Subject: Sample changer for our density meters and refractometers

Hello,

Our customers measure oils and solvent-based samples one vial at a time, and somebody has to stand there all day. We need a bench-top sample changer for 30 vials. It takes each sample to the meter, then cleans and dries the sample path. We expect to sell 150 a year.

The vials are fixed: 20 mL, 27.5 mm across, 61 mm high with the cap. The cap has an 8 mm hole over a soft liner with a 6 mm hole. A full set weighs 1.1 kg, and the operator must be able to lift it out in one go. The meter takes 3 x 2 mm tube and a nine-pin RS-232 lead. Its cell stands 0.5 bar at most. Cleaning uses two solvents, acetone among them, from one-litre GL45 bottles on the bench, followed by dry air.

The instrument itself must fit 640 mm wide, 500 mm deep and 440 mm high. The space above is open, so tubes or an opened cover may rise there. Ready to run, with samples and both bottles, it should weigh no more than 25 kg. Going from cleaning to any vial should take under 10 seconds. Power is 230 V mains, about 40 W.

Solvent will get spilt. Nothing may run onto the electrics, and fingers must be kept away from moving parts. We will have it tested to EN 61010-1.

The works cost should stay below 3,000 euros. We are a small instrument workshop working in sheet metal and machined parts. Two fitters do all the assembly, and there are only 5,000 euros for product-specific tooling.

Could you send us a proposal?

Kind regards,
Product management

## Design

**What has to be carried, pressed and kept dry**

The loads are small: 1.1 kg of vials, and a seal on one cap against 0.5 bar. On a 13.5 mm seal circle that pressure lifts with 143 mm² x 0.05 N/mm² = 7 N. The hard points are solvent above electronics, a narrow cap hole, and tooling money that rules out moulds.

**Numbered decisions**

1. **One ring of vials beside a narrow console.**
   - Thirty vials on a 178 mm radius stand 37.2 mm apart, on discs 396 mm across. One ring needs only one sampling place.
   - A 5 x 6 tray at the same pitch is smaller, but the needle would have to reach 149 x 186 mm on three driven axes. That costs more motors and moving leads.
   - A 180 mm deep console behind the discs makes 576 mm, over the 500 mm depth. Beside them it fits the width.

2. **Air pushes the sample out.**
   - A pump in the sample line would carry one sample into the next, and its hose would meet acetone.
   - Instead a nozzle seals on the cap, a roller pump presses air in, and the sample rises through a 3 mm needle.
   - The pump moves only air: 94 mm of 2 mm bore a turn is 0.3 mL, or 44 mL/min at 150 rpm. A relief valve opens at 0.5 bar.

3. **One crank moves the needle up, across and down.**
   - The needle must rise 62 mm straight out of the rinse cup, cross 46 mm, and go 68 mm straight down at the vial.
   - Separate lift and cross drives need two motors and a moving lead. A plain 23 mm crank crosses 46 mm but lifts only 23 mm.
   - So a roller on the crank's arm follows a U groove, and the arm slides through a miniature guide as its radius changes from 23 to 54 mm. Two 8 mm rods guide the lift and two 5 mm rods the crossing.

4. **Needle torque.**
   - The spring presses with 22 N at rest and 28 N after 3 mm of float.
   - At the vial the crank's effective lever is (23² + 37²)/23 = 82.5 mm. With about 5 N of help from the lift's weight, sealing needs 23 N x 82.5 mm = 1.9 N m.
   - The 50:1 worm gearmotor gives 3 N m rated and 4 N m peak, and it holds without current.
   - Blocked at 23 mm radius, the peak is 174 N at the roller, or 174 x 56.5/23 = 427 N on the front 6800 bearing. Its static rating is roughly 600 N. The guide takes the 4 N m as a yaw moment, against about 7 N m, and 174 N x 11 mm = 1.9 N m of roll, against about 12 N m.

5. **Turntable drive.**
   - A stepper drives through a 20:120 belt, which gives 40 full steps a vial.
   - Vials and discs have about 0.07 kg m² of inertia. Reaching 60°/s within half a 12° step takes 5.2 rad/s², or 0.37 N m, against 1 N m rated.
   - The 12 mm spindle runs in two 6001 bearings. An acetal pad 0.1 mm below the disc takes the nozzle's push beside the vial's axis, so the 2 mm disc need not carry 28 N at 178 mm.

6. **A rack that lifts out.**
   - Three 2 mm aluminium discs weigh about 1.8 kg; steel ones would weigh 5.2 kg in the operator's hand.
   - The tower is 19 mm above the caps and the centring pilot is 8 mm high, so the rack lifts off the pilot and slides out. The pilot's cone finds it from 5 mm aside.
   - A loose pin makes the rack turn with the hub and lifts out with it.

7. **Wet above, electric below.**
   - Valves and dosing pumps sit on a PTFE block in a stainless tray that runs off over the left side. The rinse cup has a second tray, which runs off to the right.
   - A welded kerb and a bulkhead close the deck's edges over the electronics. Only leads and air tubes pass the bulkhead.
   - Sampling parts are 304 stainless, PTFE and PFA, with perfluoroelastomer O-rings because of the acetone.

8. **Fingers.**
   - A guard bent from 1 mm aluminium sheet covers the nozzle and swings up 25° to release the rack. Acrylic would show the needle, but splashes of acetone would craze it.
   - Its magnet holds a reed switch closed. Lifting the guard or breaking the lead puts all three stepper drivers to sleep.

9. **Cost picks the processes.** A mould for the console cover alone would use up the tooling budget. Covers and frame are therefore laser-cut and folded steel, and the nine keys are printed in nylon.

**Making, at 150 a year**

- Chassis, deck, beam, covers: DC01 sheet, 1.5 and 2 mm, folded, welded where needed, powder-coated. Corners need bend reliefs.
- Column, trays, small wet brackets: 304 sheet, laser-cut and folded. The column is 3 mm.
- Rack discs, key panel and guard: 5052 sheet, laser-cut. The guard is then bent to a 46 mm radius.
- Base, cam and motor plates, lift blocks, carriage: milled 6061. Dowels place the plates.
- Cam tongue, crank shaft, arm, pin and yoke bars: C45, blackened, because rollers or bearings load them.
- Spindle, posts, rack boss: turned 303. Needle, stem, seal head and rinse cup: 304. The barrel that guides the stem is nickel-plated brass.
- Manifold: milled PTFE. Its units are bolted through to a steel nut plate, since PTFE threads creep.
- Pump housing and rack fender: milled acetal.

**Bought**

Steppers, worm gearmotor, bearings, guide, rods, belt, valves, dosing pumps, air pump, dryer, 24 V 75 W supply, fused inlet, sensors and display.

**Cables and hoses**

One harness climbs the column and one runs through the beam to the index sensors. No wire moves. Only the sample and air tubes follow the nozzle, in loops over the tower. Every supply, guard, serial and key lead has a plug that fits only its own place.

**Assembly**

1. Fit feet and studs to the chassis; bolt on the beam with its posts.
2. Build the spindle in its housing and fit it. Add stepper, belt and index sensors.
3. Fit roller pump, supply, inlet and main board.
4. Build the needle drive on its plates, put it on the column, and add covers and nozzle.
5. Fit trays, manifold, cup and tower to the deck. Slide the deck up to 1 mm each way until the needle stands on the vial circle, then screw it down.
6. Fit console, rack and guard. Test the interlock, then run water.

**Service**

The needle unscrews upward in nine turns. Two screws open the pump for a new hose. The belt is changed and tensioned from below.

**Check against the brief**

- 30 vials, 1.1 kg, removable as one: met. 28.5 mm holes take them, and lifting 8 mm off the pilot leaves 11 mm under the tower.
- Width 640: met, 580 mm over the tray lip. Depth 500: met, 445 mm without plugs and tubes. Height 440: met, 396 mm. The raised guard reaches 443 mm and the tube loops about 500 mm, in the open space.
- Mass 25 kg: to be weighed. The budget is 19.1 kg with empty bottles, but adding up the pieces gives about 21 kg, and two litres of solvent bring up to 2 kg more. That leaves about 2 kg for the changes named below.
- Under 10 s: to be tested. The crank's 292° at 90°/s takes 3.2 s and half a turn of the rack 3 s, plus acceleration and a slow approach.
- 0.5 bar: not shown. The relief valve only starts to open at that limit; it must be set lower by its tolerance and its rise at full flow, then tested.
- 230 V, 40 W: to be tested. The self-locking worm serves it.
- Meter, bottle and serial connections: met, with a union for 3 mm tube, GL45 caps and a nine-pin socket.
- Cleaning and drying: two dosing pumps and dried air are fitted; residue and drying time are to be tested.
- Fingers: missed at the turntable, which stays open; its drive pushes at the rim with up to 2 N m/198 mm = 10 N, and the rack's momentum comes on top. The ring needs a cover of its own, whose switch also puts the drivers to sleep; 60 mm of width and 55 mm of depth are free for it. The nozzle's guard is to be tested, and so is whether the brakes in its pivots hold it up: it weighs 2.7/(2 x 1.19) = 1.13 times as much as one of 2 mm acrylic.
- Spills: missed at the back. The deck's rear edge is flush with the wall, so solvent can run over the vents and mains inlet; a kerb is needed there before release, and is not yet in the model.
- EN 61010-1: to be tested. Where flammable acetone vapour can reach the switch and motors, and how it is vented, must be worked out first.
- 3,000 euros: not costed. One needle drive instead of two, and sheet instead of moulds, serve it. Tooling, 5,000 euros: not costed; no moulds are needed.
- Two fitters, 150 a year: assembly hours still to be worked out.

**Weak spots still open**

- The cap leaves 2.5 mm round the needle, but its liner only 1.5 mm. Estimated worst play is 1.7 mm, so the needle may brush the liner. The rack's 28.5 mm holes, which give 0.5 mm of it, must be tighter.
- The needle clears the cup by only 2 mm before it swings. Its height tolerances have to be added up.
- The guard's sheet hides the needle from the operator; the buyer must say whether that will do.

**Fingers under the needle and on the ring**

The turntable's cover, the second switches and the hand knob are not yet in the model that follows. All of them hold up its release.

- On the needle's way down, peak torque can press with up to 4 N m/23 mm = 174 N, plus the lift's weight of about 5 N. The worm has no hand release, so safety rests on the guard and its switch. With the rack out, a hand also reaches the needle from below the guard. The guard and the ring's cover must therefore each have a second switch that cuts the needle driver's 24 V by itself in case the first one sticks, and the motor needs a hand knob on the tower's top, over a sealed hole, that winds the worm back.
- Three things have to be worked out for this. The ring's cover must open for the rack and close round the nozzle's guard. A reed switch like the first bears 0.5 A, and the needle motor takes 1.2 A a phase, so the second switches need a relay in the driver's supply. At 90°/s the worm turns at 15 rpm x 50 = 750 rpm, and a knob fixed to it would spin in the open; it must engage only when pressed down, through a seal.

design.py (build123d, millimetres) builds the pieces and their assembly, and ends with product, the parts list, where each made piece names the folder of its shop programs. Its other words: bodies: what moves as one, the first standing still; joins: how the copies of a body hold; joints: a tree, each at 0 in the pose drawn; after: joints that move first; holds_by: the pair that keeps a setting, or hand, or load; stops: copies that meet at the end of a range; couples: gears, screws, belts and cables; followers: pushed along until they touch; springs: their two ends; cables: drawn only; order: each copy with the way it comes from, and how far; show: about six seconds of the product at work; comes_out: pulls right out; beside: lies by the product; yearly: how many are made in a year; spec: the ratings, loads, sizes and flows of such a product; drives: what moves each axis; tools: tool points with their payload. Part 1 of 5:

FILE: design.py
"""Multiple sample changer: a 30-vial carousel, a needle on a U path, a roller pump and a console.

The carousel's axis stands on the origin. Console pieces are drawn about the console's middle
plane, tower pieces about the tower's, and small pieces about their own axis or seat.
"""
import math
from functools import cache

from build123d import *


LEFT, RIGHT, FRONT, BACK, DOWN, UP = (-1, 0, 0), (1, 0, 0), (0, -1, 0), (0, 1, 0), (0, 0, -1), (0, 0, 1)
ON_BASE = (Align.CENTER, Align.CENTER, Align.MIN)
CUT = Mode.SUBTRACT
PITCH = {2.5: 0.45, 3: 0.5, 4: 0.7, 5: 0.8, 6: 1.0}  # ISO coarse threads
CLEAR = {2.5: 2.9, 3: 3.4, 4: 4.5, 6: 6.6}  # their clearance holes
HEAVY, THICK, THIN = 3, 2, 1.5  # the sheet gauges; a bend's inside radius is one thickness unless it gives its own
SEAM, RELIEF = 0.3, 1  # gap between sheet edges, and between a coated cover and what it slides over; relief at a tray's corner
TIGHT, PLAY, BOND = 0.02, 0.04, 0.1  # close fit, sliding fit and a bonded seat that lets its part line up, on the diameter
ROLLER_FIT, RING_FIT, DOWEL_FIT, FORCE_FIT = 0.005, 0.01, 0.03, 0.04  # interference of small and larger bearings, dowels and the crank pin
LEAD, RAMP = 0.4, 1  # lead-in chamfer; taper up to a bearing's seat
DRESSED, GRIP_R = 0.7, 1  # the round that a corner seam is ground to, and that of turned pieces which are handled
EDGE_BREAK = 0.3  # on the open edges of sheet that is too large to tumble
CLINCH_HOLE = {3: 4.2, 4: 5.4}  # for self-clinching nuts and standoffs; a stud takes its own diameter
SINK, COUNTERBORE = {3: 6.72, 4: 9}, (7.5, 4.5)  # for ISO 10642 heads; for ISO 4762 M4 heads
UNDERCUT_D, UNDERCUT_W = 4.6, 1.5  # relief behind an M6 thread
DOWEL_D, DOWEL_SEAT = 4, 9  # ISO 2338 m6, pressed flush in one piece and a close fit in the other
# at each end of the column the front dowel locates, and the rear one only clocks, in a slot that points at the front one
DOWEL_SLOT_L, DOWEL_SLOT_DEPTH, CUT_PLAY = 6, 4, 0.2  # the last: a pin's room across a laser-cut slot

# Chassis
CONSOLE_X, HALF_W = -283, 90
FRONT_Y, REAR_Y = -196, 243  # the bay behind the console
FLOOR_Z, RIM_Z, RIM_W = 10, 107, 16
INSIDE_Z, DECK_Z = FLOOR_Z + THICK, RIM_Z + THICK
SIDE_X = CONSOLE_X + HALF_W
FEET = [(-76, -178), (76, -135), (-76, 222), (76, 222)]
BELT_WINDOW, BELT_HATCH = (36, 15), 24
BEAM_SCREWS = [(y, z) for y in (-52, 56) for z in (24, 42)]
BEAM_WIRE_AT, WIRE_HOLE = (73, 33), 12
CLEAT_Y, CLEAT_W, CLEAT_H = (-19, 46), 12, 19
CLEAT_SCREWS = [(y, 66) for y in (-8, 35)]
INLET_AT, INLET_CUT, INLET_PITCH = (-45, 70), (47, 28), 58  # fused and switched IEC C14 inlet
SERIAL_AT, SERIAL_CUT, SERIAL_PITCH, JACK_HOLE = (12, 70), (19, 11), 25, 3.1  # D-sub 9
SUPPLY_AT, SUPPLY_SIZE, SUPPLY_PITCH = (-32, 135), (97, 99, 30), 55
FLOOR_EARTHS, DECK_EARTH, STUD_FLANGE = [(-48, 208), (24, 196)], (10, 190), (5.5, 1)
VENT_SIZE, FLOOR_VENTS, REAR_VENTS = (3, 22), [(x, 70) for x in range(-66, 19, 12)], [(x, 78) for x in range(38, 79, 8)]
DECK_SCREWS = [(81, -86), (81, 23.5), (81, 200), (81, 230), (-81, 94), (-81, 230)]
DECK_TRIM = 1  # the deck slides this far each way under its screws, to set the needle on the vial circle
GROMMET_HOLE = 14
BULKHEAD_Y, BULKHEAD_Z = 68, 176  # the deck's flange between the wet bay and the electronics
LEAD_GROMMET_AT, AIR_GROMMET_AT = (-6, 160), (-6, 135)  # in the bulkhead
KERB_X, KERB_Y, KERB_H = 21.5, -98, 10  # seal welded round the well and to the bulkhead: the deck sheds only over the case's outside
GROMMET_LIP = 1.5
DRYER_AT, DRYER_D, DRYER_INLET = (48, 218), 36, 12
DRYER_HOLE, DRYER_GRIP, DRYER_Z = 40, 0.3, DECK_Z + GROMMET_LIP  # its grommet is squeezed 15 %
PURGE_AT, PURGE_SIZE, PURGE_PITCH = (56, 128), (30, 62, 36), 40  # diaphragm pump for the drying air

# Console hood
TOP_Z, KNEE_Z, SLOPE, BROW_R = 224, 117, 53, 4
BROW_Y = FRONT_Y + (TOP_Z - KNEE_Z) / math.tan(math.radians(SLOPE))
HOOD_HALF, HOOD_REAR_Y, LID_Y, WELL_Y, WELL_X = HALF_W + SEAM, 72, -105, -96, 30.5
LID_X = (-79, 20.5)
CHEEK_Z, CHEEK_END_Y = 96, -80  # it ends short of the cup tray, so that the hood lifts off
SIDE_SCREWS = [(y, 30) for y in (-170, -60, 50)]
CHEEK_SCREWS = [(y, 99.5) for y in (-186, -89, 8)]  # under the shelf
LID_FOOT, LID_FOOT_END_X, LID_SCREWS, LID_NOTCH = 13, -25, [(-68, 80), (-36, 80)], 12
SHELF_W, SHELF_LIP, SHELF_END_Y = 16, 5, 15

# Key panel, drawn about its middle on the slope
PANEL_UP, PANEL_WINDOW, PANEL_R = 67.5, (94, 96), 5
PANEL_SIZE = (120, 104)  # its rim behind the hood
KEY_SIZE, KEY_PITCH, KEY_MID = (21.4, 13.6), (24.6, 17), -14
FILM_T, KEY_GAP, KEY_ROCK = 0.15, 0.3, 0.1  # the keys lie flush under one sealed film, guided by the panel
TAPE_T, TAPE_GAP = 0.15, 0.5  # only the spacer is adhesive, and it has a window round each key: the dry film adds about 1 N to the dome's 3.5
KEYS = [(i * KEY_PITCH[0], KEY_MID + j * KEY_PITCH[1]) for j in (-1, 0, 1) for i in (-1, 0, 1)]
DISPLAY_V, DISPLAY_WINDOW = 28.5, (77, 16.5)
DISPLAY_SIZE, DISPLAY_PITCH = (116, 37), (108, 29)  # 20 x 2 character module
PILLAR_H, BOARD_T = 9, 1.6
SWITCH_H, STEM_D, STEM_GRIP, KEY_TRAVEL = 9.5, 3.5, 2.5, 0.3
KEY_BOARD_V = (-48, 9)
KEY_BOARD_SCREWS = [(u * DISPLAY_PITCH[0] / 2, v) for u in (-1, 1) for v in (-40, 2)]
DISPLAY_SCREWS = [(u * DISPLAY_PITCH[0] / 2, DISPLAY_V + v * DISPLAY_PITCH[1] / 2) for u in (-1, 1) for v in (-1, 1)]
KEY_SOCKET_AT = (-40, -42)

# Main board, drawn about its middle
BOARD_AT, BOARD_SIZE, BOARD_Z = (-32, -20), (104, 150), 20
BOARD_SCREWS = [(x, y) for x in (-47, 47) for y in (-70, 0, 70)]
JST = {"PH": (2, 1.95, 4.5, 6), "XH": (2.5, 2.45, 5.8, 7), "VH": (3.96, 1.95, 8.5, 10.9)}  # pitch; the header's end beyond its last pin, its width and height
MATED_H = {"PH": 8, "XH": 10, "VH": 16.5}
SOCKET_PITCH, SOCKET_H = JST["XH"][0], MATED_H["XH"]  # of the outputs
OUTPUTS = ["air", "solvent 2", "solvent 1", "vent", "drain", "purge"]
SOCKETS = {  # ways, x, y, turn
    "power": (2, -34, 68, 0), **{name: (2, -20 + 10 * k, 68, 0) for k, name in enumerate(OUTPUTS)},
    "serial": (3, -34, 55, 0), "top": (3, -4, 55, 0), "rinse": (3, 7, 55, 0), "sample": (3, 24, 55, 0),
    "index": (3, 38, 50, 90), "home": (3, 38, 36, 90), "vial": (3, 38, 22, 90),
    "needle": (4, 38, 0, 90), "carousel": (4, 38, -26, 90), "pump": (4, 38, -52, 90),
    "keys": (4, -32, -68, 0), "display": (10, -6, -68, 0), "guard": (2, 22, 30, 0)}
# plugs of one series and size all have the same pin-out, so no lead fits where it would do harm
SERIES = {**dict.fromkeys(SOCKETS, "XH"), "power": "VH", "serial": "PH", "keys": "PH", "guard": "PH"}

# Beam, end rail and posts
BEAM_Y, BEAM_Z, BEAM_LOW_Z = (-68, 92), 54, 12
RAIL_X, RAIL_SECTION, RAIL_HALF = 66, (20, 40), 105
BEAM_END_X = RAIL_X - RAIL_SECTION[0] / 2
PAN_SCREWS, PAN_TOP_Z = [(-181, 40), (-19, 26)], 46
POST_Y, POST_D, POST_H, POST_STUD = 93, 18, 67, 10
POSTS = [(RAIL_X, -POST_Y), (RAIL_X, POST_Y), (-123, 0)]
POST_FLATS = (16, 4, 14)  # across, from, to
PAD_H, PAD_STEM = 3.4, 13.5  # the pads catch the rack when it is leant on
STATION_X, STATION_GAP, STATION_STEM = -182, 0.1, 21  # this pad takes the nozzle's push, right under the vial
SLEEVE_D, SLEEVE_H, SLEEVE_FLATS = 11, 29, (9, 2, 10)
FOOT_D, FOOT_STUD_Z = 26, (13, 34)

# Carousel drive
STEPPER_W, STEPPER_L, STEPPER_HOLES, STEPPER_PILOT = 42, 40, 31, 22  # NEMA 17
BELT_PITCH, BELT_W, BELT_Z, TEETH = 2, 6, 29.5, (20, 120)
BELT_SPAN, MOTOR_PULLEY_SCREW = 227.8, 7.5  # centres for a 600 mm belt
MOTOR_Z, MOTOR_FOOT, BELT_TAKE_UP = 44, (14, 36), 6
SPINDLE_D, SPINDLE_BEARING = 12, (12, 28, 8)  # 6001
HOUSING_Z, HOUSING_H, HOUSING_D, HOUSING_FLANGE, HOUSING_PCD = 46, 60, 38, (60, 6), 50
PULLEY_Z, PULLEY_HUB_Z, SPACER_H = 25, 42.5, 3
INDEX_R, INDEX_SLOT, HOME_WINDOW, INDEX_PCD, INDEX_T = 53.5, (2, 3.5), (3.5, 4), 36, 1
FORK_X, FORK_Y, FORK_PITCH, FORK_BEAM, FORK_BASE = (21, -5), 58, 19, 10.5, 3  # index and home, each on a track of its own
FORK_BRACKET_SCREWS = [(sum(FORK_X) / 2 + x, FORK_Y + 14) for x in (-18, 18)]
COLLAR_H, HUB_SCREW_Z = 3, 114
HUB_Z, HUB_D, SKIRT_D, SKIRT_DROP, HUB_BORE_L = HOUSING_Z + HOUSING_H + COLLAR_H, 90, 50, 8, 13.6
PILOT, PILOT_LAND, PILOT_TIP, PILOT_PLAY = (16, 8), 2.2, 8, 0.1  # a cone finds the rack from 5 aside; the land is too short to jam

# Rack
VIALS, VIAL_R, DISC_R, DISC_T = 30, 178, 198, 2
DISC_Z = (125, 142, 162.5)
RACK_TOP = DISC_Z[2] + DISC_T
VIAL_D, VIAL_H, VIAL_HOLE, VIAL_NECK = 27.5, 58, 28.5, 22
VIAL_BEAD = (24, 45.2, 47)  # across, from, to
CAP_D, CAP_H, CAP_ROOF, CAP_DISH, CAP_HOLE = 26.5, 13, 1.5, (10, 0.5), 8  # 2.5 of room round the needle, for 1.7 of play at worst
CAP_RIBS, CAP_FLUTE, CAP_RIM = 40, (1, 0.2), 1  # fine grip ribs above a plain rim
CAP_SEAL_HOLE, CAP_SEAL_T = 6, 1.8  # squeezed to the roof's thickness
CAP_TOP_Z = DISC_Z[0] + DISC_T + VIAL_H + 2 * CAP_ROOF
SPACER_R, SPACER_D, INNER_SPACER = 158, 8, (49, 148)  # the inner one: radius, angle
BOSS_D, BOSS_SPIGOT, DOME_D, DOME_H = 26, 22, 20, 6.5
PIN_R, PIN_D, PIN_TIP, PIN_TOP_Z, PIN_KNURL, PIN_WINDOW = 38.5, 10, (6, 7), 180, 10, 14
PIN_SLOT, SPACER_THREAD = 8, 7.5
HANDLE_D, HANDLE_SPAN, HANDLE_H, HANDLE_R = 7, 100, 37, 12
ROSE_D, ROSE_H, ROSE_FLOOR = 14.5, 4, 1.5

# Tower
TOWER_X, TOWER_HALF, TOWER_Z, TOWER_R = -201, 50, 396, 22
FACE_Y, TOWER_SEAM_Y, TOWER_BACK_Y = 28, 88, 196
CHIN_Z, CHIN_R, COLUMN_X = 207, 10, (-48, -10)
LEG_X, SLOT_W, SLOT_LOW_Z, SLOT_ARC_Z = 23, 8.5, 229, 304
TONGUE_SCREWS = [(x, 232) for x in (-5.7, 5.7)]
FACE_SCREWS_TOP, FACE_SCREWS_LOW = [(-29, 375), (29, 375)], [(-LEG_X, 218), (29, 218)]
HOOD_SCREW_Z, GUARD_SCREW_Z, KNOB_Z = (256, 357), 354, 331
GUARD_Y, GUARD_Z, GUARD_R, GUARD_STEP_Z = (-63, 118), (191, 375), 46, 227
GUARD_LIFT, GUARD_HEEL_R = 25, 28  # the guard swings up to let the rack out, and its heel then clears the caps by 20
GUARD_GAP, GUARD_WAVE, GUARD_FLANGE = 1, 0.7, (10, 1)  # between nylon washers, a wave washer at mid travel brakes each pivot against the guard's weight
GUARD_T = 1  # aluminium sheet: acetone would craze acrylic
GUARD_BUSH = (5, 2 * GUARD_GAP + GUARD_T + GUARD_WAVE)
# the guard's magnet faces one end of a reed switch through the hood; the drives sleep once the guard is some 5 degrees up
MAGNET_AT, MAGNET_D, MAGNET_WINDOW = (108, 262), 8, 14
REED_AT, REED_SIZE, REED_EAR, REED_PITCH = (-44.5, 268), (7, 6, 23), (7, 3), 14
TUBE_BRACKET_Y, TUBE_BRACKET_Z, TUBE_BRACKET_W = (110, 152), 200, 50
UNION_AT, TUBE_GROMMET_AT = (-61, 120), (-72, 140)
TUBE_BRACKET_SCREWS = [(y, 188) for y in (116, 146)]

# Needle drive
COLUMN_Y, COLUMN_WIRE_AT, COLUMN_WIRE_HOLE, COLUMN_GROMMET = (31, 193), (-32, 152), 18, (80, 155)
COLUMN_TOP_SCREWS, DRIVER_HOLE = [(x, y) for x in (-40, -23) for y in (62, 113)], 9
COLUMN_FOOT_SCREWS = [(x, y) for x in (-40, -23) for y in (46, 88, 178)]
COLUMN_TOP_DOWELS, COLUMN_FOOT_DOWELS = [(-21, y) for y in (46, 127)], [(-31.5, y) for y in (46, 178)]
BASE_Z, BASE_X = (211, 223), (-48, 45)
PLATE_HALF, PLATE_TOP_Z, PLATE_SCREW_X, PLATE_DOWEL_X = TOWER_HALF - THIN - SEAM, 379, 30, 39
CAM_Y, CAM_DEPTH, MOTOR_PLATE_Y = (93, 105), 5, (123, 131)
CAM_SCREW_Y, GUARD_SCREW_Y, HOOD_SCREW_Y = sum(CAM_Y) / 2, 101.5, sum(MOTOR_PLATE_Y) / 2
PLATE_WIRE_AT = (-31, 240)
CRANK_Z, ROLLER_Z, NECK_Z = 299, 280, 254  # parked, with the needle in the cup and the seal off it
RINSE_DROP, VIAL_DROP = 12, 18  # from there to each seal; the crank's lever is then 65 and 83: 1.8 N m at the cup, 2.3 at the vial, less the lift's weight
CAM_ARC_Z = SLOT_ARC_Z + ROLLER_Z - NECK_Z
ROLLER = (5, 13, 4)  # 695
GROOVE_PLAY, YOKE_PLAY, FORK_PLAY = 0.15, 0.2, 0.12
CAM_SCREW_Z, CAM_DOWEL_Z, CAM_FOOT_Z = (268, 335), (280, 322), 256
CRANK_BEARING, GEAR_SHAFT_D, GEAR_SCREWS = (10, 19, 5), 8, [(x, z) for x in (-14, 14) for z in (-16, 16)]  # 6800
CRANK_SEAT = CRANK_BEARING[1] - RING_FIT
GEAR_PILOT, FORK_COUNTERBORE = (16, 2), (6, 3.2)
REACH = math.hypot(LEG_X, CRANK_Z - ROLLER_Z)
PARK_ANGLE, RINSE_ANGLE, VIAL_ANGLE = (math.degrees(math.atan2(LEG_X, ROLLER_Z - drop - CRANK_Z)) for drop in (0, RINSE_DROP, VIAL_DROP))
VANE_R, VANE_W, VANE_SCREW_Z, VANE_TRIP = 34, 8, 10, 1.5  # the flag cuts an end fork's beam this far before the stroke ends, with the seal down
ARM_Y, ARM_T, ARM_W, GUIDE_L, GUIDE_START, GUIDE_H = 72, 4, 12, 60, 8.5, 10  # MGN9 guide
GUIDE_HOLES = [(0, -GUIDE_START - s) for s in (10, 30, 50)]
GUIDE_SCREWS = GUIDE_HOLES[::2]
BLOCK_SCREWS = [(x, y) for x in (-7.5, 7.5) for y in (-5, 5)]
CRANK_Y, CRANK_FLANGE = ARM_Y + ARM_T + GUIDE_H, (27, 2.5)
LIFT_ROD_X, LIFT_ROD_Y, LIFT_ROD_D, LIFT_BUSH, ROD_SEAT, ROD_VENT = 38, 42.5, 8, (15, 45), 6, 5  # LM8LUU
CROSS_Y, CROSS_Z, CROSS_D, CROSS_BUSH, CROSS_HALF = 59.5, 12, 5, (10, 15), 44  # LM5UU
SHOULDER = 1  # behind each ball bushing
LIFT_HALF, YOKE_Y, YOKE_T, YOKE_W, YOKE_SCREW_Z = 47.5, 67, 4, 16, 17.5
CARRIAGE_T, FORK_PIN_D, CRANK_PIN_Y = 14, 3, 61.5
CARRIAGE_HALF = (CROSS_BUSH[1] + SHOULDER) / 2
TONGUE_FOOT_SCREWS = [(x, 45) for x in (-7, 7)]

# Nozzle and rinse cup
NEEDLE_X, NEEDLE_D, NEEDLE_WALL, NEEDLE_Z, NEEDLE_POINT = TOWER_X - LEG_X, 3, 0.5, (146, 312.5), 0.3  # its tip is 2 above the cup before it swings
HOLDER_Z, HOLDER_Y, HOLDER_W, HOLDER_SCREW_AT = (249, 267), (-8, 22), 20, (6.5, 15)
HOLDER_STEP_Y, BARREL_Z = 5, 255
HOLDER_SLIT = 1  # the holder is set plumb on the neck, then pinched
NEEDLE_HOLE, NEEDLE_GUIDE = NEEDLE_D + 0.05, NEEDLE_D + 0.1
NECK_D, NECK_END_D, NECK_GRIP = 7, 6, 12
NECK_ROOT_D, NECK_ROOT_Y, NECK_SEAT, NECK_FLAT = 9, 34, 8, 3  # behind the slot
BARREL_D, BARREL_SPIGOT, BARREL_TOP_Z, FLOAT, OVERTRAVEL = 8.5, 7, 288, 3, 3.5
STEM_TUBE, STEM_SLIDE, STEM_PITCH, STEM_SCREW = (6, 3.2), 5, 0.5, 4.5  # M6 x 0.5 in the head, M5 x 0.5 in the collar; inside the spring
STEM_NOSE = (5.3, 2)  # it seats on the floor of the head's thread, and closes the gland
STOP_D, STOP_T, STOP_H, STOP_NECK, UNION_D, UNION_T = 16, 2.5, 10, (7, 3), 13, 1  # the collar's skirt holds two threads, and meets the barrel at a seam
STOP_TOP_Z = BARREL_TOP_Z + STOP_H
# the union screws into the collar, so the needle cannot slip: what it lands on lifts the whole nozzle against the spring, the crank
# misses its end fork, and the controller backs off and gives an alarm
UNION_RELIEF = (4.3, 1.2)
FLARE_THREAD, NUT_GAP = 12, 0.5  # a flare nut seats on the tube's flare, clear of the shoulder
NEEDLE_NUT, AIR_NUT, FLARE_NUT = (9, 22, FLARE_THREAD + 1), (8.5, 22, FLARE_THREAD + 2.5), (8.5, 17, FLARE_THREAD + 2.5)  # across, long, deep
BULKHEAD_STEM = 22  # of the elbows and the outlet union: sheet, nut and flare nut
HOOP_Z, HOOP_H, HOOP_T, HOOP_Y, HOOP_SCREW_Y, HOOP_R = 262, 6, 1, (-30, 8), 3, 5
TRAY_T, TRAY_W, TRAY_H = 1, 92, 9  # every wet joint stands in a tray that runs off outside the case
CUP_TRAY_AT, CUP_TRAY_L, CUP_TRAY_LIP, CUP_TRAY_SPOUT = (33, -26.5), 60, (5.5, 1.5), 16  # onto the splash shelf, ahead of the station pad
CUP_D, CUP_Z, CUP_TOP_Z, CUP_SCREW_Y, CUP_TURN = 27, DECK_Z + TRAY_T + HEAVY, CAP_TOP_Z + VIAL_DROP - RINSE_DROP, 8, -20
CUP_BORE, CUP_MOUTH, CUP_FLOOR_Z = 7, 9, 135
CUP_PORTS, CUP_PORT_L = {"drain": 134, "rinse": 174}, 8.5
CUP_FOOT, CUP_FOOT_STUDS, CUP_FOOT_HOLE = (16, -26), [(-10, -20), (10, -20)], 5.5  # the cup is set under the needle, and taken out, from above
HEAD_Z = CUP_TOP_Z + RINSE_DROP - FLOAT
HEAD_FOOT, HEAD_D, HEAD_SHOULDER, HEAD_NECK, HEAD_H, HEAD_FLATS = (27, 4), 22, 13.5, 9, 18.5, 19
HEAD_FACET, HEAD_PORT_Z, HEAD_PORT_TILT = 5, 3, 45  # the facet's top edge, from the axis; where the port's axis meets the needle's
SEAL_BORE, SEAL_CORD, SEAL_SEAT, SEAL_LIP = 12, 1.5, 1.25, (14.4, 0.25)  # O-ring, squeezed 17 %
SEAL_D = SEAL_BORE + 2 * SEAL_CORD
# the needle's O-ring is squeezed 20 % in a fine-bored gland, and passes the thread's crests above it untouched
GLAND_RING, GLAND, GLAND_MOUTH, GLAND_Z = (3, 1), (4.6, 1.6), 4.9, HEAD_H - STEM_SCREW - STEM_NOSE[1]
AIR_SPACE, AIR_BORE_L, NIPPLE_D, NIPPLE_SEAT, NIPPLE_NECK = (4.2, 6.5), 8.5, 4, 2.5, 3
SPRING_D, SPRING_WIRE, SPRING_COILS, SPRING_FREE = 8.3, 1, 12, 45.5  # 22 N at rest, 28 N on the seal
SPRING_FITTED = BARREL_Z - HEAD_Z - HEAD_H
SENSOR_X, SENSOR_W, SENSOR_Z, SENSOR_SCREW_Z = -3, 8, (154, 192), (172, 185)  # vial sensor, on the column
SENSOR_FOOT_SCREWS = [(53, z) for z in (162, 184)]
# the fender stops the rack 2 beyond its place, at any height that it is carried in at; the cup's tubes lie in grooves behind it
FENDER_T, FENDER_Y, FENDER_Z, FENDER_RELIEF = 11, (-36, 120), (119, 146), 1.5
FENDER_TUBES, FENDER_GROOVE, FENDER_SCREWS, FENDER_COUNTERBORE = {"drain": 133, "rinse": 123}, (3.5, 5), [(46, 128), (110, 128)], (6, 4)

# Pump, drawn about its axis from the chassis wall outward; it moves only air
PUMP_AT, PUMP_W, PUMP_T, PUMP_COVER = (-152, 64), 60, 12.5, (56, 2)
TRACK_D, TRACK_Z, HOSE_D, HOSE_WALL, HOSE_Z, ELBOW_U = 34, 1.5, 4, 1, 8.8, 40
PUMP_SPIGOT, PUMP_BORE = 28, STEPPER_PILOT + 0.05  # through the wall and on the motor's pilot, cut in one with the track
PUMP_ROLLER, ROTOR_D, ROTOR_T, ROTOR_HUB, ROTOR_H = (4, 8, 3), 32, 3.5, 14, 10  # MR84 in pairs
ROTOR_Z, ROTOR_SCREW_Z, PUMP_COUNTERBORE = 2, 6.5, (6, 9)
HOSE_R = (TRACK_D - HOSE_D) / 2
ORBIT_R = TRACK_D / 2 - 1.6 * HOSE_WALL - PUMP_ROLLER[1] / 2  # the two walls are squeezed 20 %

# Valve manifold, drawn about the middle of its underside
MANIFOLD_AT, MANIFOLD_SIZE, VALVE_PITCH = (-30, 143), (108, 44, 25), 20
VALVE_X = {name: VALVE_PITCH * k - 36 for k, name in enumerate(OUTPUTS[:5])}
DOSERS = ("solvent 1", "solvent 2")  # dosing pumps; the other three are valves
VALVE_BASE, VALVE_D, VALVE_SCREW_AT, VALVE_PORT_Y, LOW_Z, HIGH_Z, BORE_D = (19, 28, 6), 14, (6.3, 10.5), 3, 7, 17, 2
# Each unit joins the upper port behind it to the low level. Dry air and both solvents meet in a gallery, which the air sweeps from its
# far end, and go to the cup. The sampling air has a bore of its own, with the vent and the relief valve. The drain runs down to waste.
PORTS = {  # x, side, height
    **{name: (VALVE_X[name], 1, HIGH_Z) for name in ("air", "solvent 2", "solvent 1", "drain")},
    "rinse": (VALVE_X["solvent 1"], 1, LOW_Z), "nozzle": (VALVE_X["vent"], 1, LOW_Z), "waste": (VALVE_X["drain"], 1, LOW_Z),
    "pressure": (VALVE_X["vent"], -1, LOW_Z), "relief": (VALVE_X["vent"], -1, HIGH_Z)}
GALLERY_D, PORT_L, PORT_RUN_OUT = 3.2, 15, 1.5  # M6 flat-bottom ports
GALLERY_MOUTH = Vector(-MANIFOLD_SIZE[0] / 2, -VALVE_PORT_Y, LOW_Z)
LEVEL_Y = {HIGH_Z: VALVE_PORT_Y, LOW_Z: -VALVE_PORT_Y}
PASSAGES = [*[((x, y, MANIFOLD_SIZE[2]), DOWN, BORE_D, MANIFOLD_SIZE[2] - z) for x in VALVE_X.values() for z, y in LEVEL_Y.items()],
            *[((x, side * MANIFOLD_SIZE[1] / 2, z), (0, -side, 0), BORE_D + 0.5, MANIFOLD_SIZE[1] / 2 - VALVE_PORT_Y * (1 if side < 0 or z == HIGH_Z else -1) + 1.2)
              for x, side, z in [*PORTS.values(), (VALVE_X["vent"], 1, HIGH_Z)]],
            (GALLERY_MOUTH + (PORT_L, 0, 0), RIGHT, GALLERY_D, VALVE_X["solvent 1"] - GALLERY_MOUTH.X - PORT_L + 0.5)]
NUT_PLATE_T, NUT_PLATE_EAR, NUT_PLATE_STUDS = 4, 12, [(x, -28) for x in (-36, 4)]  # the units are bolted through the PTFE to this plate
DRIP_TRAY_AT, DRIP_TRAY_L, DRIP_TRAY_LIP = (28, 146), 120, (4, 4)  # leaks run off over the left side
TRAY_STUDS, TRAY_STUD_L, TRAY_SEAL_T = [(22, 110), (22, 178), (45, -60), (63, 5)], 8, 1  # two under each tray, sealed, and over neither supply nor board
FERRULE, FITTING_L, TUBE_D = (4.8, 3), 27.5, 3  # flat-bottom fittings for 3 x 2 PFA tube; each seals on its port's floor

# Rinse bottles, one litre, GL45
BOTTLES, BOTTLE_D, BOTTLE_H, BOTTLE_CAP = [(25, 545), (-95, 545)], 101, 226, (54, 28)
BOTTLE_DISH, BOTTLE_RIM = (36, 0.8), (0.6, 2.5)  # the cap's sunk top, and the bead round its foot
BOTTLE_TOP_Z, TAG_TURN, TAG_SIZE, RING_R, LINK_R = BOTTLE_H + 3, (-48, -64), (24, 56, 3), 17, 4.5
GLAND_R, GLAND_FLANGE, RING_WIRE = 4, 14, 0.6
RING_OFF = RING_R - GLAND_R - RING_WIRE


def polar(r, angle):
    return r * math.cos(math.radians(angle)), r * math.sin(math.radians(angle))


def ring_of(r, count, start=0):
    return [polar(r, start + 360 * k / count) for k in range(count)]


def on_x(x, points):
    return [(x, y, z) for y, z in points]


def on_y(y, points):
    return [(x, y, z) for x, z in points]


def on_z(z, points):
    return [(x, y, z) for x, y in points]


def pair(at, pitch):
    return [(at[0] - pitch / 2, at[1]), (at[0] + pitch / 2, at[1])]


def facing(at, way):
    """The place at a point whose z axis points that way."""
    return Plane(at, z_dir=way).location


def outline(corners):
    """A sketch through corners (u, v), or (u, v, radius) where the corner is rounded."""
    points, stops = [Vector(c[0], c[1]) for c in corners], []
    for k, corner in enumerate(corners):
        here, radius = points[k], corner[2] if len(corner) > 2 else 0
        back, on = (points[k - 1] - here).normalized(), (points[(k + 1) % len(points)] - here).normalized()
        half = math.radians(back.get_angle(on)) / 2
        run = radius / math.tan(half)
        stops.append((here + back * run, here + (back + on).normalized() * (radius / math.sin(half) - radius), here + on * run) if radius else (here, None, here))
    edges = []
    for (start, middle, end), following in zip(stops, stops[1:] + stops[:1]):
        if middle is not None:
            edges.append(Edge.make_three_point_arc(start, middle, end))
        if (following[0] - end).length > 1e-6:
            edges.append(Edge.make_line(end, following[0]))
    return Face(Wire(edges))


def box_outline(u0, u1, v0, v1, radius=0):
    return outline([(u0, v0, radius), (u1, v0, radius), (u1, v1, radius), (u0, v1, radius)])


def window(at, size, radius=0):
    return box_outline(at[0] - size[0] / 2, at[0] + size[0] / 2, at[1] - size[1] / 2, at[1] + size[1] / 2, radius)


def arch(half, low, spring):
    """Two upright sides and a half circle over them."""
    return outline([(-half, low), (half, low), (half, spring + half, half), (-half, spring + half, half)])


def folded(line, t):
    """The section of a sheet that lies to the left of a line; a third number is a corner's inside radius."""
    points = [Vector(p[0], p[1]) for p in line]
    ways = [(b - a).normalized() for a, b in zip(points, points[1:])]
    near, far = [], []
    for corner, here, before, after in zip(line, points, ways[:1] + ways, ways + ways[-1:]):
        across = Vector(-before.Y - after.Y, before.X + after.X) * (t / (1 + before.dot(after)))
        turn, radius = before.cross(after).Z, corner[2] if len(corner) > 2 else t
        radii = (0, 0) if abs(turn) < 1e-9 else (radius + t, radius) if turn > 0 else (radius, radius + t)
        near.append((here.X, here.Y, radii[0]))
        far.append((here.X + across.X, here.Y + across.Y, radii[1]))
    return outline(near + far[::-1])


def prism(sketch, axis, start, end, mode=Mode.ADD):
    """Extrudes a sketch along x (drawn in y, z), y (in x, z) or z (in x, y)."""
    plane, way = {"x": (Plane.YZ.offset(start), RIGHT), "y": (Plane.XZ.offset(-start), BACK), "z": (Plane.XY.offset(start), UP)}[axis]
    extrude(plane * sketch, amount=end - start, dir=way, mode=mode)


def block(x0, x1, y0, y1, z0, z1, mode=Mode.ADD):
    with Locations(((x0 + x1) / 2, (y0 + y1) / 2, (z0 + z1) / 2)):
        Box(abs(x1 - x0), abs(y1 - y0), abs(z1 - z0), mode=mode)


def turned(profile, mode=Mode.ADD):
    """Revolves a profile of (radius, z) about z."""
    revolve(Plane.XZ * outline(profile), Axis.Z, mode=mode)


def rods(points, way, d, length, mode=Mode.ADD):
    with Locations(*[facing(p, way) for p in points]):
        Cylinder(d / 2, length, align=ON_BASE, mode=mode)


def holes(points, way, d, depth):
    rods(points, way, d, depth, CUT)


def cones(points, way, d, angle, depth=0):
    """Drill points, countersinks and lead-ins, d across at that depth."""
    with Locations(*[facing(Vector(p) + Vector(way) * depth, way) for p in points]):
        Cone(d / 2, 0, d / 2 / math.tan(math.radians(angle / 2)), align=ON_BASE, mode=CUT)


def blind(points, way, d, depth):
    holes(points, way, d, depth)
    cones(points, way, d, 118, depth)


def tapped(points, way, d, depth):
    """Blind threads, drilled two pitches deeper."""
    holes(points, way, d, depth)
    blind(points, way, d - PITCH[d], depth + 2 * PITCH[d])


def lead_ins(points, way, d):
    with Locations(*[facing(p, way) for p in points]):
        Cone(d / 2 + LEAD, d / 2, LEAD, align=ON_BASE, mode=CUT)


def fitted(points, way, d, depth, drill=holes):
    """Reamed or bored seats with a lead-in."""
    drill(points, way, d, depth)
    lead_ins(points, way, d)


def trim_slots(points, z0, z1):
    for at in points:
        prism(window(at, (CLEAR[3] + 2 * DECK_TRIM, CLEAR[3]), CLEAR[3] / 2), "z", z0, z1, CUT)


def dowel_slot(at, play, z0, z1):
    width = DOWEL_D + play
    prism(window(at, (width, DOWEL_SLOT_L), width / 2), "z", z0, z1, CUT)


def cut_edges(sheet, at):
    """The outline of one side of a folded sheet, followed across the bends from a point on that side."""
    rims = {face: set(face.outer_wire().edges()) for face in sheet.faces()}
    side, edges = [min(rims, key=lambda face: face.distance_to(Vector(at)))], set()
    for face in side:
        edges ^= rims[face]
        side += [other for other in rims if other not in side and any(other.normal_at(e @ 0.5).dot(face.normal_at(e @ 0.5)) > 0.999 for e in rims[other] & rims[face])]
    return ShapeList(e for e in sheet.edges() if e in edges)


def flat_ports(points, way, depth):
    """M6 ports with a flat floor for the ferrule."""
    holes(points, way, 6, depth - PORT_RUN_OUT)
    holes(points, way, 6 - PITCH[6], depth)


def bar_profile(*steps, bore=0):
    """A profile from steps (diameter, from z, to z) in rising order, with a lead-in at both ends."""
    side = [(d / 2, z) for d, *span in steps for z in span]
    (r0, z0), (r1, z1) = side[0], side[-1]
    return [(bore / 2, z0), (r0 - LEAD, z0), (r0, z0 + LEAD), *side[1:-1], (r1, z1 - LEAD), (r1 - LEAD, z1), (bore / 2, z1)]


def tower_line(chin_x):
    """The tower's outer line, from under the chin over the top and down to the deck."""
    return [(chin_x, CHIN_Z, 0), (TOWER_HALF, CHIN_Z, CHIN_R), (TOWER_HALF, TOWER_Z, TOWER_R), (-TOWER_HALF, TOWER_Z, TOWER_R), (-TOWER_HALF, DECK_Z + RELIEF, 0)]


CONSOLE, TOWER = Pos(CONSOLE_X, 0, 0), Pos(TOWER_X, 0, 0)
SLOPE_PLANE = Plane((0, FRONT_Y + polar(PANEL_UP, SLOPE)[0], KNEE_Z + polar(PANEL_UP, SLOPE)[1]), x_dir=RIGHT, z_dir=(0, *polar(1, SLOPE + 90)))
SPACERS = [*ring_of(SPACER_R, 6, 180 / VIALS), polar(*INNER_SPACER)]
HANDLE_FEET = [(0, -HANDLE_SPAN / 2), (0, HANDLE_SPAN / 2)]
STEPPER_SCREWS = [(x * STEPPER_HOLES / 2, y * STEPPER_HOLES / 2) for x in (-1, 1) for y in (-1, 1)]
PUMP_SCREWS = ring_of(STEPPER_HOLES / math.sqrt(2), 4)
PUMP_BODY_SCREWS, PUMP_COVER_SCREWS, ROLLER_PINS = PUMP_SCREWS[::2], PUMP_SCREWS[1::2], ring_of(ORBIT_R, 3, 90)
ELBOWS = [(ELBOW_U, -HOSE_R), (ELBOW_U, HOSE_R)]
HOUSING_SCREWS, INDEX_SCREWS = ring_of(HOUSING_PCD / 2, 4, 45), ring_of(INDEX_PCD / 2, 4)
MOTOR_FEET = [(x * MOTOR_FOOT[0], y * MOTOR_FOOT[1]) for x in (-1, 1) for y in (-1, 1)]
FORK_SCREWS = [(-FORK_PITCH / 2, 0), (FORK_PITCH / 2, 0)]
PLATE_SCREWS = [(x * PLATE_SCREW_X, y) for x in (-1, 1) for y in (CAM_SCREW_Y, HOOD_SCREW_Y)]
PLATE_DOWELS = [(x * PLATE_DOWEL_X, y) for x in (-1, 1) for y in (CAM_SCREW_Y, HOOD_SCREW_Y)]
LIFT_RODS = [(-LIFT_ROD_X, LIFT_ROD_Y), (LIFT_ROD_X, LIFT_ROD_Y)]
CUP_SCREWS = [(0, -CUP_SCREW_Y), (0, CUP_SCREW_Y)]
PURGE_SCREWS = [(0, -PURGE_PITCH / 2), (0, PURGE_PITCH / 2)]
VALVE_SCREWS = [(x + k * VALVE_SCREW_AT[0], k * VALVE_SCREW_AT[1]) for x in VALVE_X.values() for k in (-1, 1)]
VANE_STOPS = (0, *[side * math.degrees(math.atan2(LEG_X, z + VANE_TRIP - CRANK_Z) + math.asin(VANE_W / 2 / VANE_R))
                   for side, z in ((-1, ROLLER_Z - RINSE_DROP), (1, ROLLER_Z - VIAL_DROP))])  # top, rinse, sample
FORK_PIN_X = (ROLLER[0] + FORK_PIN_D + FORK_PLAY) / 2
HEAD_PORT_WAY = Vector(0, *polar(1, 90 + HEAD_PORT_TILT))
HEAD_PORT = Vector(0, 0, HEAD_PORT_Z) + HEAD_PORT_WAY * (HEAD_FACET + HEAD_SHOULDER - HEAD_PORT_Z) / math.sqrt(2)
REED_SCREWS = [(REED_AT[0] + (REED_SIZE[0] + REED_EAR[0]) / 2, REED_AT[1] + side * REED_PITCH / 2) for side in (-1, 1)]


def moved(points, du, dv):
    return [(u + du, v + dv) for u, v in points]


def crank_frame(y, angle):
    """On the crank's axis: z points to the rear, and y out along a ray at that angle from upright."""
    return Plane((0, y, CRANK_Z), x_dir=LEFT, z_dir=BACK).location * Rot(0, 0, angle)


def vane_fork(angle):
    return crank_frame(MOTOR_PLATE_Y[0], angle) * Pos(0, VANE_R, 0) * Rot(0, 180, 0)


# ---------------------------------------------------------------- chassis and console
# With broken=False a sheet piece keeps the square edges that the laser leaves.

def make_chassis(broken=True):
    corner, motor_x = 2 * THICK + RELIEF, -BELT_SPAN - CONSOLE_X
    with BuildPart() as chassis:
        prism(folded([(-HALF_W, RIM_Z - corner), (-HALF_W, FLOOR_Z), (HALF_W, FLOOR_Z), (HALF_W, RIM_Z - corner)], THICK), "y", FRONT_Y + corner, REAR_Y - corner)
        prism(folded([(FRONT_Y, RIM_Z), (FRONT_Y, FLOOR_Z), (REAR_Y, FLOOR_Z), (REAR_Y, RIM_Z)], THICK), "x", corner - HALF_W, HALF_W - corner)
        for y in (FRONT_Y, REAR_Y - THICK):
            block(-HALF_W, HALF_W, y, y + THICK, FLOOR_Z + corner, RIM_Z)
        for x in (-HALF_W, HALF_W - THICK):
            block(x, x + THICK, FRONT_Y + THICK + RELIEF / 2, REAR_Y - THICK - RELIEF / 2, FLOOR_Z + corner, RIM_Z - corner)
        # rims for the deck plate
        prism(folded([(HALF_W, RIM_Z - 3 * THICK), (HALF_W, RIM_Z), (HALF_W - RIM_W, RIM_Z)], THICK), "y", FRONT_Y + corner, REAR_Y - corner)
        prism(folded([(RIM_W - HALF_W, RIM_Z), (-HALF_W, RIM_Z), (-HALF_W, RIM_Z - 3 * THICK)], THICK), "y", HOOD_REAR_Y, REAR_Y - corner)
        holes(on_z(RIM_Z, DECK_SCREWS), DOWN, CLINCH_HOLE[3], THICK)
        # floor
        holes(on_z(FLOOR_Z, FEET), UP, CLINCH_HOLE[4], THICK)
        holes(on_z(FLOOR_Z, moved(BOARD_SCREWS, *BOARD_AT)), UP, CLINCH_HOLE[3], THICK)
        holes(on_z(FLOOR_Z, pair(SUPPLY_AT, SUPPLY_PITCH) + moved(PURGE_SCREWS, *PURGE_AT)), UP, CLEAR[3], THICK)
        for at in FLOOR_VENTS:
            prism(window(at, VENT_SIZE, VENT_SIZE[0] / 2), "z", FLOOR_Z, INSIDE_Z, CUT)
        # the belt is changed and tensioned from below
        holes([(motor_x, 0, FLOOR_Z)], UP, BELT_HATCH, THICK)
        for at in moved(MOTOR_FEET, motor_x, 0):
            prism(window(at, (CLEAR[4] + BELT_TAKE_UP, CLEAR[4]), CLEAR[4] / 2), "z", FLOOR_Z, INSIDE_Z, CUT)
        # right wall: beam, belt, pump and cheek
        holes(on_x(HALF_W, BEAM_SCREWS), LEFT, CLINCH_HOLE[4], THICK)
        holes(on_x(HALF_W, [BEAM_WIRE_AT]), LEFT, GROMMET_HOLE, THICK)
        prism(window((0, BELT_Z), BELT_WINDOW, 3), "x", HALF_W - THICK, HALF_W, CUT)
        holes(on_x(HALF_W, [PUMP_AT]), LEFT, PUMP_SPIGOT + SEAM, THICK)
        holes(on_x(HALF_W, moved(PUMP_SCREWS, *PUMP_AT)), LEFT, CLEAR[3], THICK)
        holes(on_x(HALF_W, moved(ELBOWS, *PUMP_AT)), LEFT, CLEAR[6], THICK)
        holes(on_x(HALF_W, CHEEK_SCREWS + CLEAT_SCREWS), LEFT, CLINCH_HOLE[3], THICK)
        # left and rear walls
        holes(on_x(-HALF_W, SIDE_SCREWS), RIGHT, CLINCH_HOLE[3], THICK)
        for at, cut, pitch, d in ((INLET_AT, INLET_CUT, INLET_PITCH, CLINCH_HOLE[3]), (SERIAL_AT, SERIAL_CUT, SERIAL_PITCH, JACK_HOLE)):
            prism(window(at, cut, 1), "y", REAR_Y - THICK, REAR_Y, CUT)
            holes(on_y(REAR_Y, pair(at, pitch)), FRONT, d, THICK)
        for at in REAR_VENTS:
            prism(window(at, VENT_SIZE, VENT_SIZE[0] / 2), "y", REAR_Y - THICK, REAR_Y, CUT)
        if broken:
            # all round the outside and its vents; inside, round the end walls, which stand out at the corners
            mouths = chassis.faces().sort_by(Axis.Y)[-1].inner_wires() + chassis.faces().sort_by(Axis.Z)[0].inner_wires()
            vents = [e for at in on_y(REAR_Y, REAR_VENTS) + on_z(FLOOR_Z, FLOOR_VENTS) for e in mouths.sort_by_distance(at)[0].edges()]
            chamfer(cut_edges(chassis, (0, 0, FLOOR_Z)) + vents, EDGE_BREAK)
            inside = cut_edges(chassis, (0, 0, INSIDE_Z)).filter_by_position(Axis.Z, FLOOR_Z + 2 * corner, RIM_Z + RELIEF).group_by(Axis.Y)
            chamfer(inside[0] + inside[-1], EDGE_BREAK)
    return chassis.part


def make_deck_plate(broken=True):
    tower, half, corner = TOWER_X - CONSOLE_X, HALF_W - DECK_TRIM, 2 * THICK
    left, step = KERB_X + THICK, BULKHEAD_Y + corner
    with BuildPart() as deck:
        prism(outline([(-half, step), (left, step), (left, KERB_Y, THICK), (half, KERB_Y), (half, REAR_Y, 2), (-half, REAR_Y, 2)]), "z", RIM_Z, DECK_Z)
        prism(folded([(BULKHEAD_Y, BULKHEAD_Z), (BULKHEAD_Y, RIM_Z), (step + corner, RIM_Z)], THICK), "x", -half, KERB_X)
        holes(on_y(BULKHEAD_Y, [LEAD_GROMMET_AT, AIR_GROMMET_AT]), BACK, GROMMET_HOLE, THICK)
        trim_slots(DECK_SCREWS, RIM_Z, DECK_Z)
        holes(on_z(RIM_Z, moved(COLUMN_FOOT_SCREWS, tower, 0) + TRAY_STUDS), UP, CLEAR[4], THICK)
        locating, clocking = moved(COLUMN_FOOT_DOWELS, tower, 0)
        holes(on_z(RIM_Z, [locating]), UP, DOWEL_D + TIGHT, THICK)
        dowel_slot(clocking, CUT_PLAY, RIM_Z, DECK_Z)
        holes(on_z(RIM_Z, LID_SCREWS), UP, CLINCH_HOLE[3], THICK)
        holes(on_z(RIM_Z, moved([COLUMN_WIRE_AT], tower, 0)), UP, COLUMN_WIRE_HOLE, THICK)
        holes(on_z(RIM_Z, [DRYER_AT]), UP, DRYER_HOLE, THICK)
        if broken:  # but for the kerb's seam
            for z in (RIM_Z, DECK_Z):
                chamfer([e for e in cut_edges(deck, (0, REAR_Y - RIM_W, z)) if abs(e.center().X) > half - 2 * THICK or e.center().Y > REAR_Y - THICK or e.center().Z > BULKHEAD_Z - THICK], EDGE_BREAK)
    return deck.part


def make_kerb():
    step = BULKHEAD_Y + 2 * THICK
    with BuildPart() as kerb:
        prism(folded([(KERB_X, step), (KERB_X, KERB_Y - THICK), (HALF_W - DECK_TRIM, KERB_Y - THICK)], THICK), "z", RIM_Z, DECK_Z + KERB_H)
        block(KERB_X, KERB_X + THICK, step - THICK, step, DECK_Z + THICK, DECK_Z + KERB_H, CUT)  # its toe closes the bulkhead's bend, under the lid
    return kerb.part

def tray_channel(length, lip, spout=TRAY_W / 2 - 2 * TRAY_T - RELIEF):
    """A channel along x, from the tray end that closes it to a drip lip."""
    half, bend = TRAY_W / 2, length + 2 * TRAY_T
    prism(folded([(-half, TRAY_H), (-half, 0), (half, 0), (half, TRAY_H)], TRAY_T), "x", 0, length)
    prism(folded([(0, 0), (bend, 0), (bend + lip[0], -lip[1])], TRAY_T), "y", 2 * TRAY_T + RELIEF - half, spout)


def make_drip_tray():
    with BuildPart() as tray:
        tray_channel(DRIP_TRAY_L, DRIP_TRAY_LIP)
    return tray.part


def make_cup_tray():
    with BuildPart() as tray:
        tray_channel(CUP_TRAY_L, CUP_TRAY_LIP, CUP_TRAY_SPOUT)
    return tray.part


@cache
def make_tray_end():
    half, radius = TRAY_W / 2, 2 * TRAY_T
    with BuildPart() as end:
        prism(outline([(-half, 0, radius), (half, 0, radius), (half, TRAY_H), (-half, TRAY_H)]), "x", -TRAY_T, 0)
    return end.part


def make_console_front(broken=True):
    with BuildPart() as front:
        prism(folded([(WELL_Y, TOP_Z), (BROW_Y, TOP_Z, BROW_R), (FRONT_Y, KNEE_Z, BROW_R), (FRONT_Y, RIM_Z)], THIN), "x", -HOOD_HALF, HOOD_HALF)
        block(-HOOD_HALF, LID_X[1] + SEAM, LID_Y, WELL_Y, TOP_Z - THIN, TOP_Z, CUT)
        extrude(SLOPE_PLANE * window((0, 0), PANEL_WINDOW, PANEL_R), amount=THIN, dir=-SLOPE_PLANE.z_dir, mode=CUT)
        if broken:  # but for the side seams
            rim = front.faces().filter_by(SLOPE_PLANE).sort_by(Axis(SLOPE_PLANE.origin, SLOPE_PLANE.z_dir))[-1].inner_wires()[0]
            chamfer([*rim.edges(), *[e for e in cut_edges(front, (0, FRONT_Y, RIM_Z + THIN)) if abs(e.center().X) < HALF_W]], EDGE_BREAK)
    return front.part


def brow_line():
    return [(BROW_Y, TOP_Z, BROW_R + THIN), (FRONT_Y, KNEE_Z, BROW_R + THIN)]


def make_console_side(broken=True):
    x, bend_z = -HOOD_HALF - THIN, TOP_Z - 2 * THIN - RELIEF
    with BuildPart() as side:
        prism(outline([(FRONT_Y, FLOOR_Z, 1), (HOOD_REAR_Y, FLOOR_Z, 1), (HOOD_REAR_Y, bend_z), (LID_Y - RELIEF, bend_z), (LID_Y - RELIEF, TOP_Z), *brow_line()]), "x", x, -HOOD_HALF)
        prism(folded([(LID_X[0] - SEAM, TOP_Z), (x, TOP_Z), (x, bend_z)], THIN), "y", LID_Y + SEAM, HOOD_REAR_Y)
        holes(on_x(x, SIDE_SCREWS), RIGHT, CLEAR[3], THIN)
        if broken:
            for skin in (x, -HOOD_HALF):
                chamfer(cut_edges(side, (skin, 0, RIM_Z)), EDGE_BREAK)
    return side.part


def make_console_cheek():
    with BuildPart() as cheek:
        prism(outline([(FRONT_Y, CHEEK_Z, 1), (CHEEK_END_Y, CHEEK_Z, 1), (CHEEK_END_Y, DECK_Z, 1), (WELL_Y, DECK_Z, 3), (WELL_Y, TOP_Z), *brow_line()]), "x", HOOD_HALF, HOOD_HALF + THIN)
        fillet(cheek.edges().group_by(Axis.X)[-1], DRESSED)
        holes(on_x(HOOD_HALF, CHEEK_SCREWS[:2]), RIGHT, CLEAR[3], THIN)
    return cheek.part


def make_well_wall(broken=True):
    corner = 2 * THIN + RELIEF
    with BuildPart() as wall:
        prism(folded([(WELL_X, DECK_Z), (WELL_X, TOP_Z), (LID_X[1] + SEAM, TOP_Z)], THIN), "y", WELL_Y + corner - THIN, HOOD_REAR_Y)
        prism(folded([(WELL_X - THIN, WELL_Y + corner), (WELL_X - THIN, WELL_Y - THIN), (HOOD_HALF, WELL_Y - THIN)], THIN), "z", DECK_Z, TOP_Z - corner)
        block(WELL_X + corner - THIN, HOOD_HALF, WELL_Y - THIN, WELL_Y, DECK_Z, TOP_Z - THIN)
        block(LID_X[1] + SEAM, WELL_X - corner, WELL_Y, HOOD_REAR_Y, TOP_Z - THIN, TOP_Z)
        if broken:  # along the lid and down the rear edge
            for x in (WELL_X, WELL_X - THIN):
                chamfer([e for e in cut_edges(wall, (x, 0, TOP_Z - 2 * corner)) if e.center().Y > WELL_Y + corner and e.center().Z > DECK_Z + RELIEF], EDGE_BREAK)
    return wall.part


def make_lid_ledge():
    with BuildPart() as ledge:
        prism(box_outline(LID_X[0], LID_X[1], -7.5, 10, 2), "z", -THIN, 0)
    return ledge.part


def make_lid(broken=True):
    low, (x, z) = DECK_Z + 2 * THIN + RELIEF, LEAD_GROMMET_AT
    with BuildPart() as lid:
        prism(folded([(HOOD_REAR_Y, low), (HOOD_REAR_Y, TOP_Z), (LID_Y + SEAM, TOP_Z)], THIN), "x", *LID_X)
        prism(folded([(HOOD_REAR_Y + LID_FOOT, DECK_Z + THIN), (HOOD_REAR_Y, DECK_Z + THIN), (HOOD_REAR_Y, low + LID_FOOT)], THIN), "x", LID_X[0], LID_FOOT_END_X)
        block(-HALF_W, WELL_X - THIN - SEAM, HOOD_REAR_Y - THIN, HOOD_REAR_Y, low, TOP_Z - 2 * THIN - RELIEF)
        # it lifts off past the bulkhead's grommets
        prism(box_outline(x - LID_NOTCH, x + LID_NOTCH, RIM_Z, z + LID_NOTCH, 4), "y", HOOD_REAR_Y - THIN, HOOD_REAR_Y, CUT)
        trim_slots(LID_SCREWS, DECK_Z, DECK_Z + THIN)
        if broken:
            for z in (TOP_Z, TOP_Z - THIN):
                chamfer(cut_edges(lid, (0, 0, z)), EDGE_BREAK)
    return lid.part


def make_splash_shelf():
    x = HOOD_HALF + THIN
    with BuildPart() as shelf:
        prism(folded([(x + SHELF_W + SHELF_LIP, RIM_Z - SHELF_LIP / 2), (x + SHELF_W, RIM_Z), (x, RIM_Z), (x, CHEEK_Z)], THIN), "y", FRONT_Y, SHELF_END_Y)
        holes(on_x(x, CHEEK_SCREWS), RIGHT, CLEAR[3], THIN)
        holes([(STATION_X - CONSOLE_X, 0, RIM_Z)], DOWN, CLEAR[6], THIN)
    return shelf.part


def make_key_panel():
    with BuildPart() as panel:
        prism(window((0, 0), PANEL_SIZE, 3), "z", -THICK, 0)
        for key in KEYS:
            prism(window(key, [s + 2 * KEY_GAP for s in KEY_SIZE], 1 + KEY_GAP), "z", -THICK, 0, CUT)
        prism(window((0, DISPLAY_V), DISPLAY_WINDOW, 2), "z", -THICK, 0, CUT)
        holes(on_z(0, KEY_BOARD_SCREWS + DISPLAY_SCREWS), DOWN, CLEAR[3], THICK)
    return panel.part


def make_key_spacer():
    with BuildPart() as spacer:
        prism(window((0, 0), PANEL_SIZE, 3), "z", 0, TAPE_T)
        for key in KEYS:
            prism(window(key, [s + 2 * TAPE_GAP for s in KEY_SIZE], 1 + TAPE_GAP), "z", 0, TAPE_T, CUT)
        prism(window((0, DISPLAY_V), DISPLAY_WINDOW, 2), "z", 0, TAPE_T, CUT)
        holes(on_z(0, KEY_BOARD_SCREWS + DISPLAY_SCREWS), UP, CLEAR[4], TAPE_T)
    return spacer.part


def make_key_film():
    with BuildPart() as film:
        prism(window((0, 0), PANEL_SIZE, 3), "z", 0, FILM_T)
        holes(on_z(0, KEY_BOARD_SCREWS + DISPLAY_SCREWS), UP, CLEAR[4], FILM_T)
    return film.part


def make_display_window():
    with BuildPart() as pane:
        prism(window((0, 0), [s - 0.4 for s in DISPLAY_WINDOW], 1.8), "z", -THICK, 0)
    return pane.part


@cache
def make_key():
    with BuildPart() as key:
        prism(window((0, 0), KEY_SIZE, 1), "z", -KEY_ROCK, THICK + TAPE_T)
        chamfer(key.edges().group_by(Axis.Z)[-1], LEAD)
        prism(window((0, 0), [s + 2 for s in KEY_SIZE], 1), "z", SWITCH_H - STEM_GRIP - PILLAR_H, -KEY_ROCK)  # retaining flange
        holes([(0, 0, SWITCH_H - PILLAR_H)], DOWN, STEM_D + 0.2, STEM_GRIP)
    return key.part


def make_key_board():
    with BuildPart() as board:
        prism(box_outline(-DISPLAY_SIZE[0] / 2, DISPLAY_SIZE[0] / 2, *KEY_BOARD_V), "z", 0, BOARD_T)
        holes(on_z(0, KEY_BOARD_SCREWS), UP, 3.2, BOARD_T)
    return board.part


def make_main_board():
    with BuildPart() as board:
        prism(window((0, 0), BOARD_SIZE), "z", 0, BOARD_T)
        holes(on_z(0, BOARD_SCREWS), UP, 3.2, BOARD_T)
        holes(on_z(0, pair(SOCKETS["power"][1:3], JST["VH"][0])), UP, 1.7, BOARD_T)  # for the posts of the JST VH header
    return board.part


# ---------------------------------------------------------------- beam and carousel drive

def make_beam():
    corner, (front, back) = 2 * THICK + RELIEF, BEAM_Y
    with BuildPart() as beam:
        prism(folded([(back, BEAM_LOW_Z), (back, BEAM_Z), (front, BEAM_Z), (front, BEAM_LOW_Z)], THICK), "x", SIDE_X + corner, BEAM_END_X)
        prism(folded([(SIDE_X + 2 * corner, BEAM_Z), (SIDE_X, BEAM_Z), (SIDE_X, BEAM_LOW_Z + THICK)], THICK), "y", front + corner, back - corner)
        for y in (front, back - THICK):
            block(SIDE_X, BEAM_END_X, y, y + THICK, BEAM_LOW_Z, BEAM_Z - corner)
            holes(on_y(y, PAN_SCREWS), BACK, CLEAR[3], THICK)
        holes(on_x(SIDE_X, BEAM_SCREWS), RIGHT, CLEAR[4], THICK)
        holes(on_x(SIDE_X, [BEAM_WIRE_AT]), RIGHT, GROMMET_HOLE + 3, THICK)
        prism(window((0, BELT_Z), BELT_WINDOW, 3), "x", SIDE_X, SIDE_X + THICK, CUT)
        holes([(0, 0, BEAM_Z)], DOWN, HOUSING_D + 0.2, THICK)
        holes(on_z(BEAM_Z, HOUSING_SCREWS), DOWN, CLEAR[4], THICK)
        holes(on_z(BEAM_Z, FORK_BRACKET_SCREWS), DOWN, CLEAR[3], THICK)
        holes(on_z(BEAM_Z, POSTS[2:]), DOWN, CLEAR[6], THICK)
    return beam.part


def make_beam_cleat():
    with BuildPart() as cleat:
        prism(folded([(0, CLEAT_H), (0, 0), (CLEAT_W, 0)], THICK), "y", *CLEAT_Y)
        holes(on_x(0, moved(CLEAT_SCREWS, 0, -BEAM_Z)), RIGHT, CLEAR[3], THICK)
    return cleat.part


def make_beam_pan():
    front, back = BEAM_Y[0] + THICK + SEAM, BEAM_Y[1] - THICK - SEAM
    with BuildPart() as pan:
        prism(folded([(front, PAN_TOP_Z), (front, BEAM_LOW_Z), (back, BEAM_LOW_Z), (back, PAN_TOP_Z)], THIN), "x", SIDE_X + 3 * THICK, BEAM_END_X - 2 * THICK)
        for y in (front, back - THIN):
            holes(on_y(y, PAN_SCREWS), BACK, CLINCH_HOLE[3], THIN)
    return pan.part


def make_end_rail():
    w, h = RAIL_SECTION
    with BuildPart() as rail:
        prism(window((0, -h / 2), (w, h), 2), "y", -RAIL_HALF, RAIL_HALF)
        prism(window((0, -h / 2), (w - 2 * THIN, h - 2 * THIN), 2 - THIN), "y", -RAIL_HALF, RAIL_HALF, CUT)
        holes([(0, y, 0) for y in (-POST_Y, POST_Y)], DOWN, CLEAR[6], THIN)
        holes([(0, y, -h) for y in (-POST_Y, POST_Y)], UP, SLEEVE_D + 2, THIN)
    return rail.part
